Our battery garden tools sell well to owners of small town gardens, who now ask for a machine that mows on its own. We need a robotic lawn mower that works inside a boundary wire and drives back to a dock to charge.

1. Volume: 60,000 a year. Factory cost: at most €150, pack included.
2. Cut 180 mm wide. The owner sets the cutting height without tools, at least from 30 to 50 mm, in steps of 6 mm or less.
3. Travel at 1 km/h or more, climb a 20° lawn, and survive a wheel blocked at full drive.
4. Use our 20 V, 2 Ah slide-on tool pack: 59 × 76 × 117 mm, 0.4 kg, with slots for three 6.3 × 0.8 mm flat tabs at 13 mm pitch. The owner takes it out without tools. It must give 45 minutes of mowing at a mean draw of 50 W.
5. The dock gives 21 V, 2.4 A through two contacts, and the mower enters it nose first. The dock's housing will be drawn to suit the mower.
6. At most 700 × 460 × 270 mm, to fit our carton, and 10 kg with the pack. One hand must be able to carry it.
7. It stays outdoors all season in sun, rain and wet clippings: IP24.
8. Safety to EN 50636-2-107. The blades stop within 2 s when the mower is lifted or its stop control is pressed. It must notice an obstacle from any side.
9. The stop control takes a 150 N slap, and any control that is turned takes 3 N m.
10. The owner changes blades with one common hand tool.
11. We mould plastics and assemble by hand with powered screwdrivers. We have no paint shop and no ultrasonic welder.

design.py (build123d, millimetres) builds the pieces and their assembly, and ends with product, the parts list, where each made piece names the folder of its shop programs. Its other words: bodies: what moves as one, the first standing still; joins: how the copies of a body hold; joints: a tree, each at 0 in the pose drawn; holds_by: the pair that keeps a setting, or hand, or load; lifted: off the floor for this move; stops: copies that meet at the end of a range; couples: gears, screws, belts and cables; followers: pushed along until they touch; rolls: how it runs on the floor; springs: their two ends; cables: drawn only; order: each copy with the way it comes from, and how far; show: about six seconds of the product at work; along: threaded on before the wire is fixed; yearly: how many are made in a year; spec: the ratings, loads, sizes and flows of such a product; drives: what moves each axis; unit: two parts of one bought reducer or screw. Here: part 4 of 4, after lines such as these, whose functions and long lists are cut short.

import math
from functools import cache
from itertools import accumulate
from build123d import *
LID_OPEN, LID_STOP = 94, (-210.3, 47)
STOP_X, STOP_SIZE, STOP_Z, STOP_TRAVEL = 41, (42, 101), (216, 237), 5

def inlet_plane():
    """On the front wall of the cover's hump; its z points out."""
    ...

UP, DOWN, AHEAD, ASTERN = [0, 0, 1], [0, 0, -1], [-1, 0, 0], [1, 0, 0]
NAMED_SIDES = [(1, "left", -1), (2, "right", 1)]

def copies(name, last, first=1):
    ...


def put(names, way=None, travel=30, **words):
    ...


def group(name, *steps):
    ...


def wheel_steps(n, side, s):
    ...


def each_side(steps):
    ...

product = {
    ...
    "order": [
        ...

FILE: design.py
        group(
            "shell", put("Shell-1"), put("Collision magnet-1", DOWN, 100), put("Lid magnet-2", UP), put("@port", UP, 70), put("Nose trim-1", UP, 120), put(copies("Trim screw", 4), DOWN, 120),
            put("Lead clip-1", DOWN, 110), put("Clip screw-1", DOWN, 110), put("@lid", UP), *(put(f"Hinge pin-{n}", path=[[0, -s * 20, 0], [0, 0, -150]]) for n, _, s in NAMED_SIDES),
        ),
        put(copies("Post sleeve", 4), UP), put("Charge plug-1", list(inlet_plane().z_dir)), put("@shell", UP, 200), put(copies("Post washer", 4), DOWN, 110), put(copies("Post screw", 4), DOWN, 110),
        put(copies("Post plug", 4), DOWN, 80), put("Skirt-1", DOWN, 170), put(copies("Skirt screw", 6), DOWN, 170),
        *each_side(wheel_steps),
        put("Battery pack-1", DOWN, 130), group("door", put("Battery door-1"), put("Door seal-1", UP)), put("@door", DOWN), put(copies("Door screw", 2), DOWN),
    ],
    "show": [
        {"move": {"lid": LID_OPEN}, "seconds": 1},
        {"move": {"knob": -135}, "seconds": 0.8},
        {"move": {"knob": 45}, "seconds": 0.8},
        {"move": {"lid": 0}, "seconds": 0.8},
        {"move": {"roll": 700, "disc": 4320}, "seconds": 2.4, "steady": True},
        {"move": {"stop button": STOP_TRAVEL}, "seconds": 0.3},
        {"move": {"stop button": 0}, "seconds": 0.3},
    ],
    "spec": {
        "size": [612, 413, 235], "grams": 9000, "volts": 20, "watts": 50, "ip": 24, "run_hours": 0.75,
        "loads": [{"joint": "stop button", "newtons": 150}, {"joint": "knob", "newton_metres": 3}, {"joint": "left wheel", "newton_metres": 7}],
    },
}
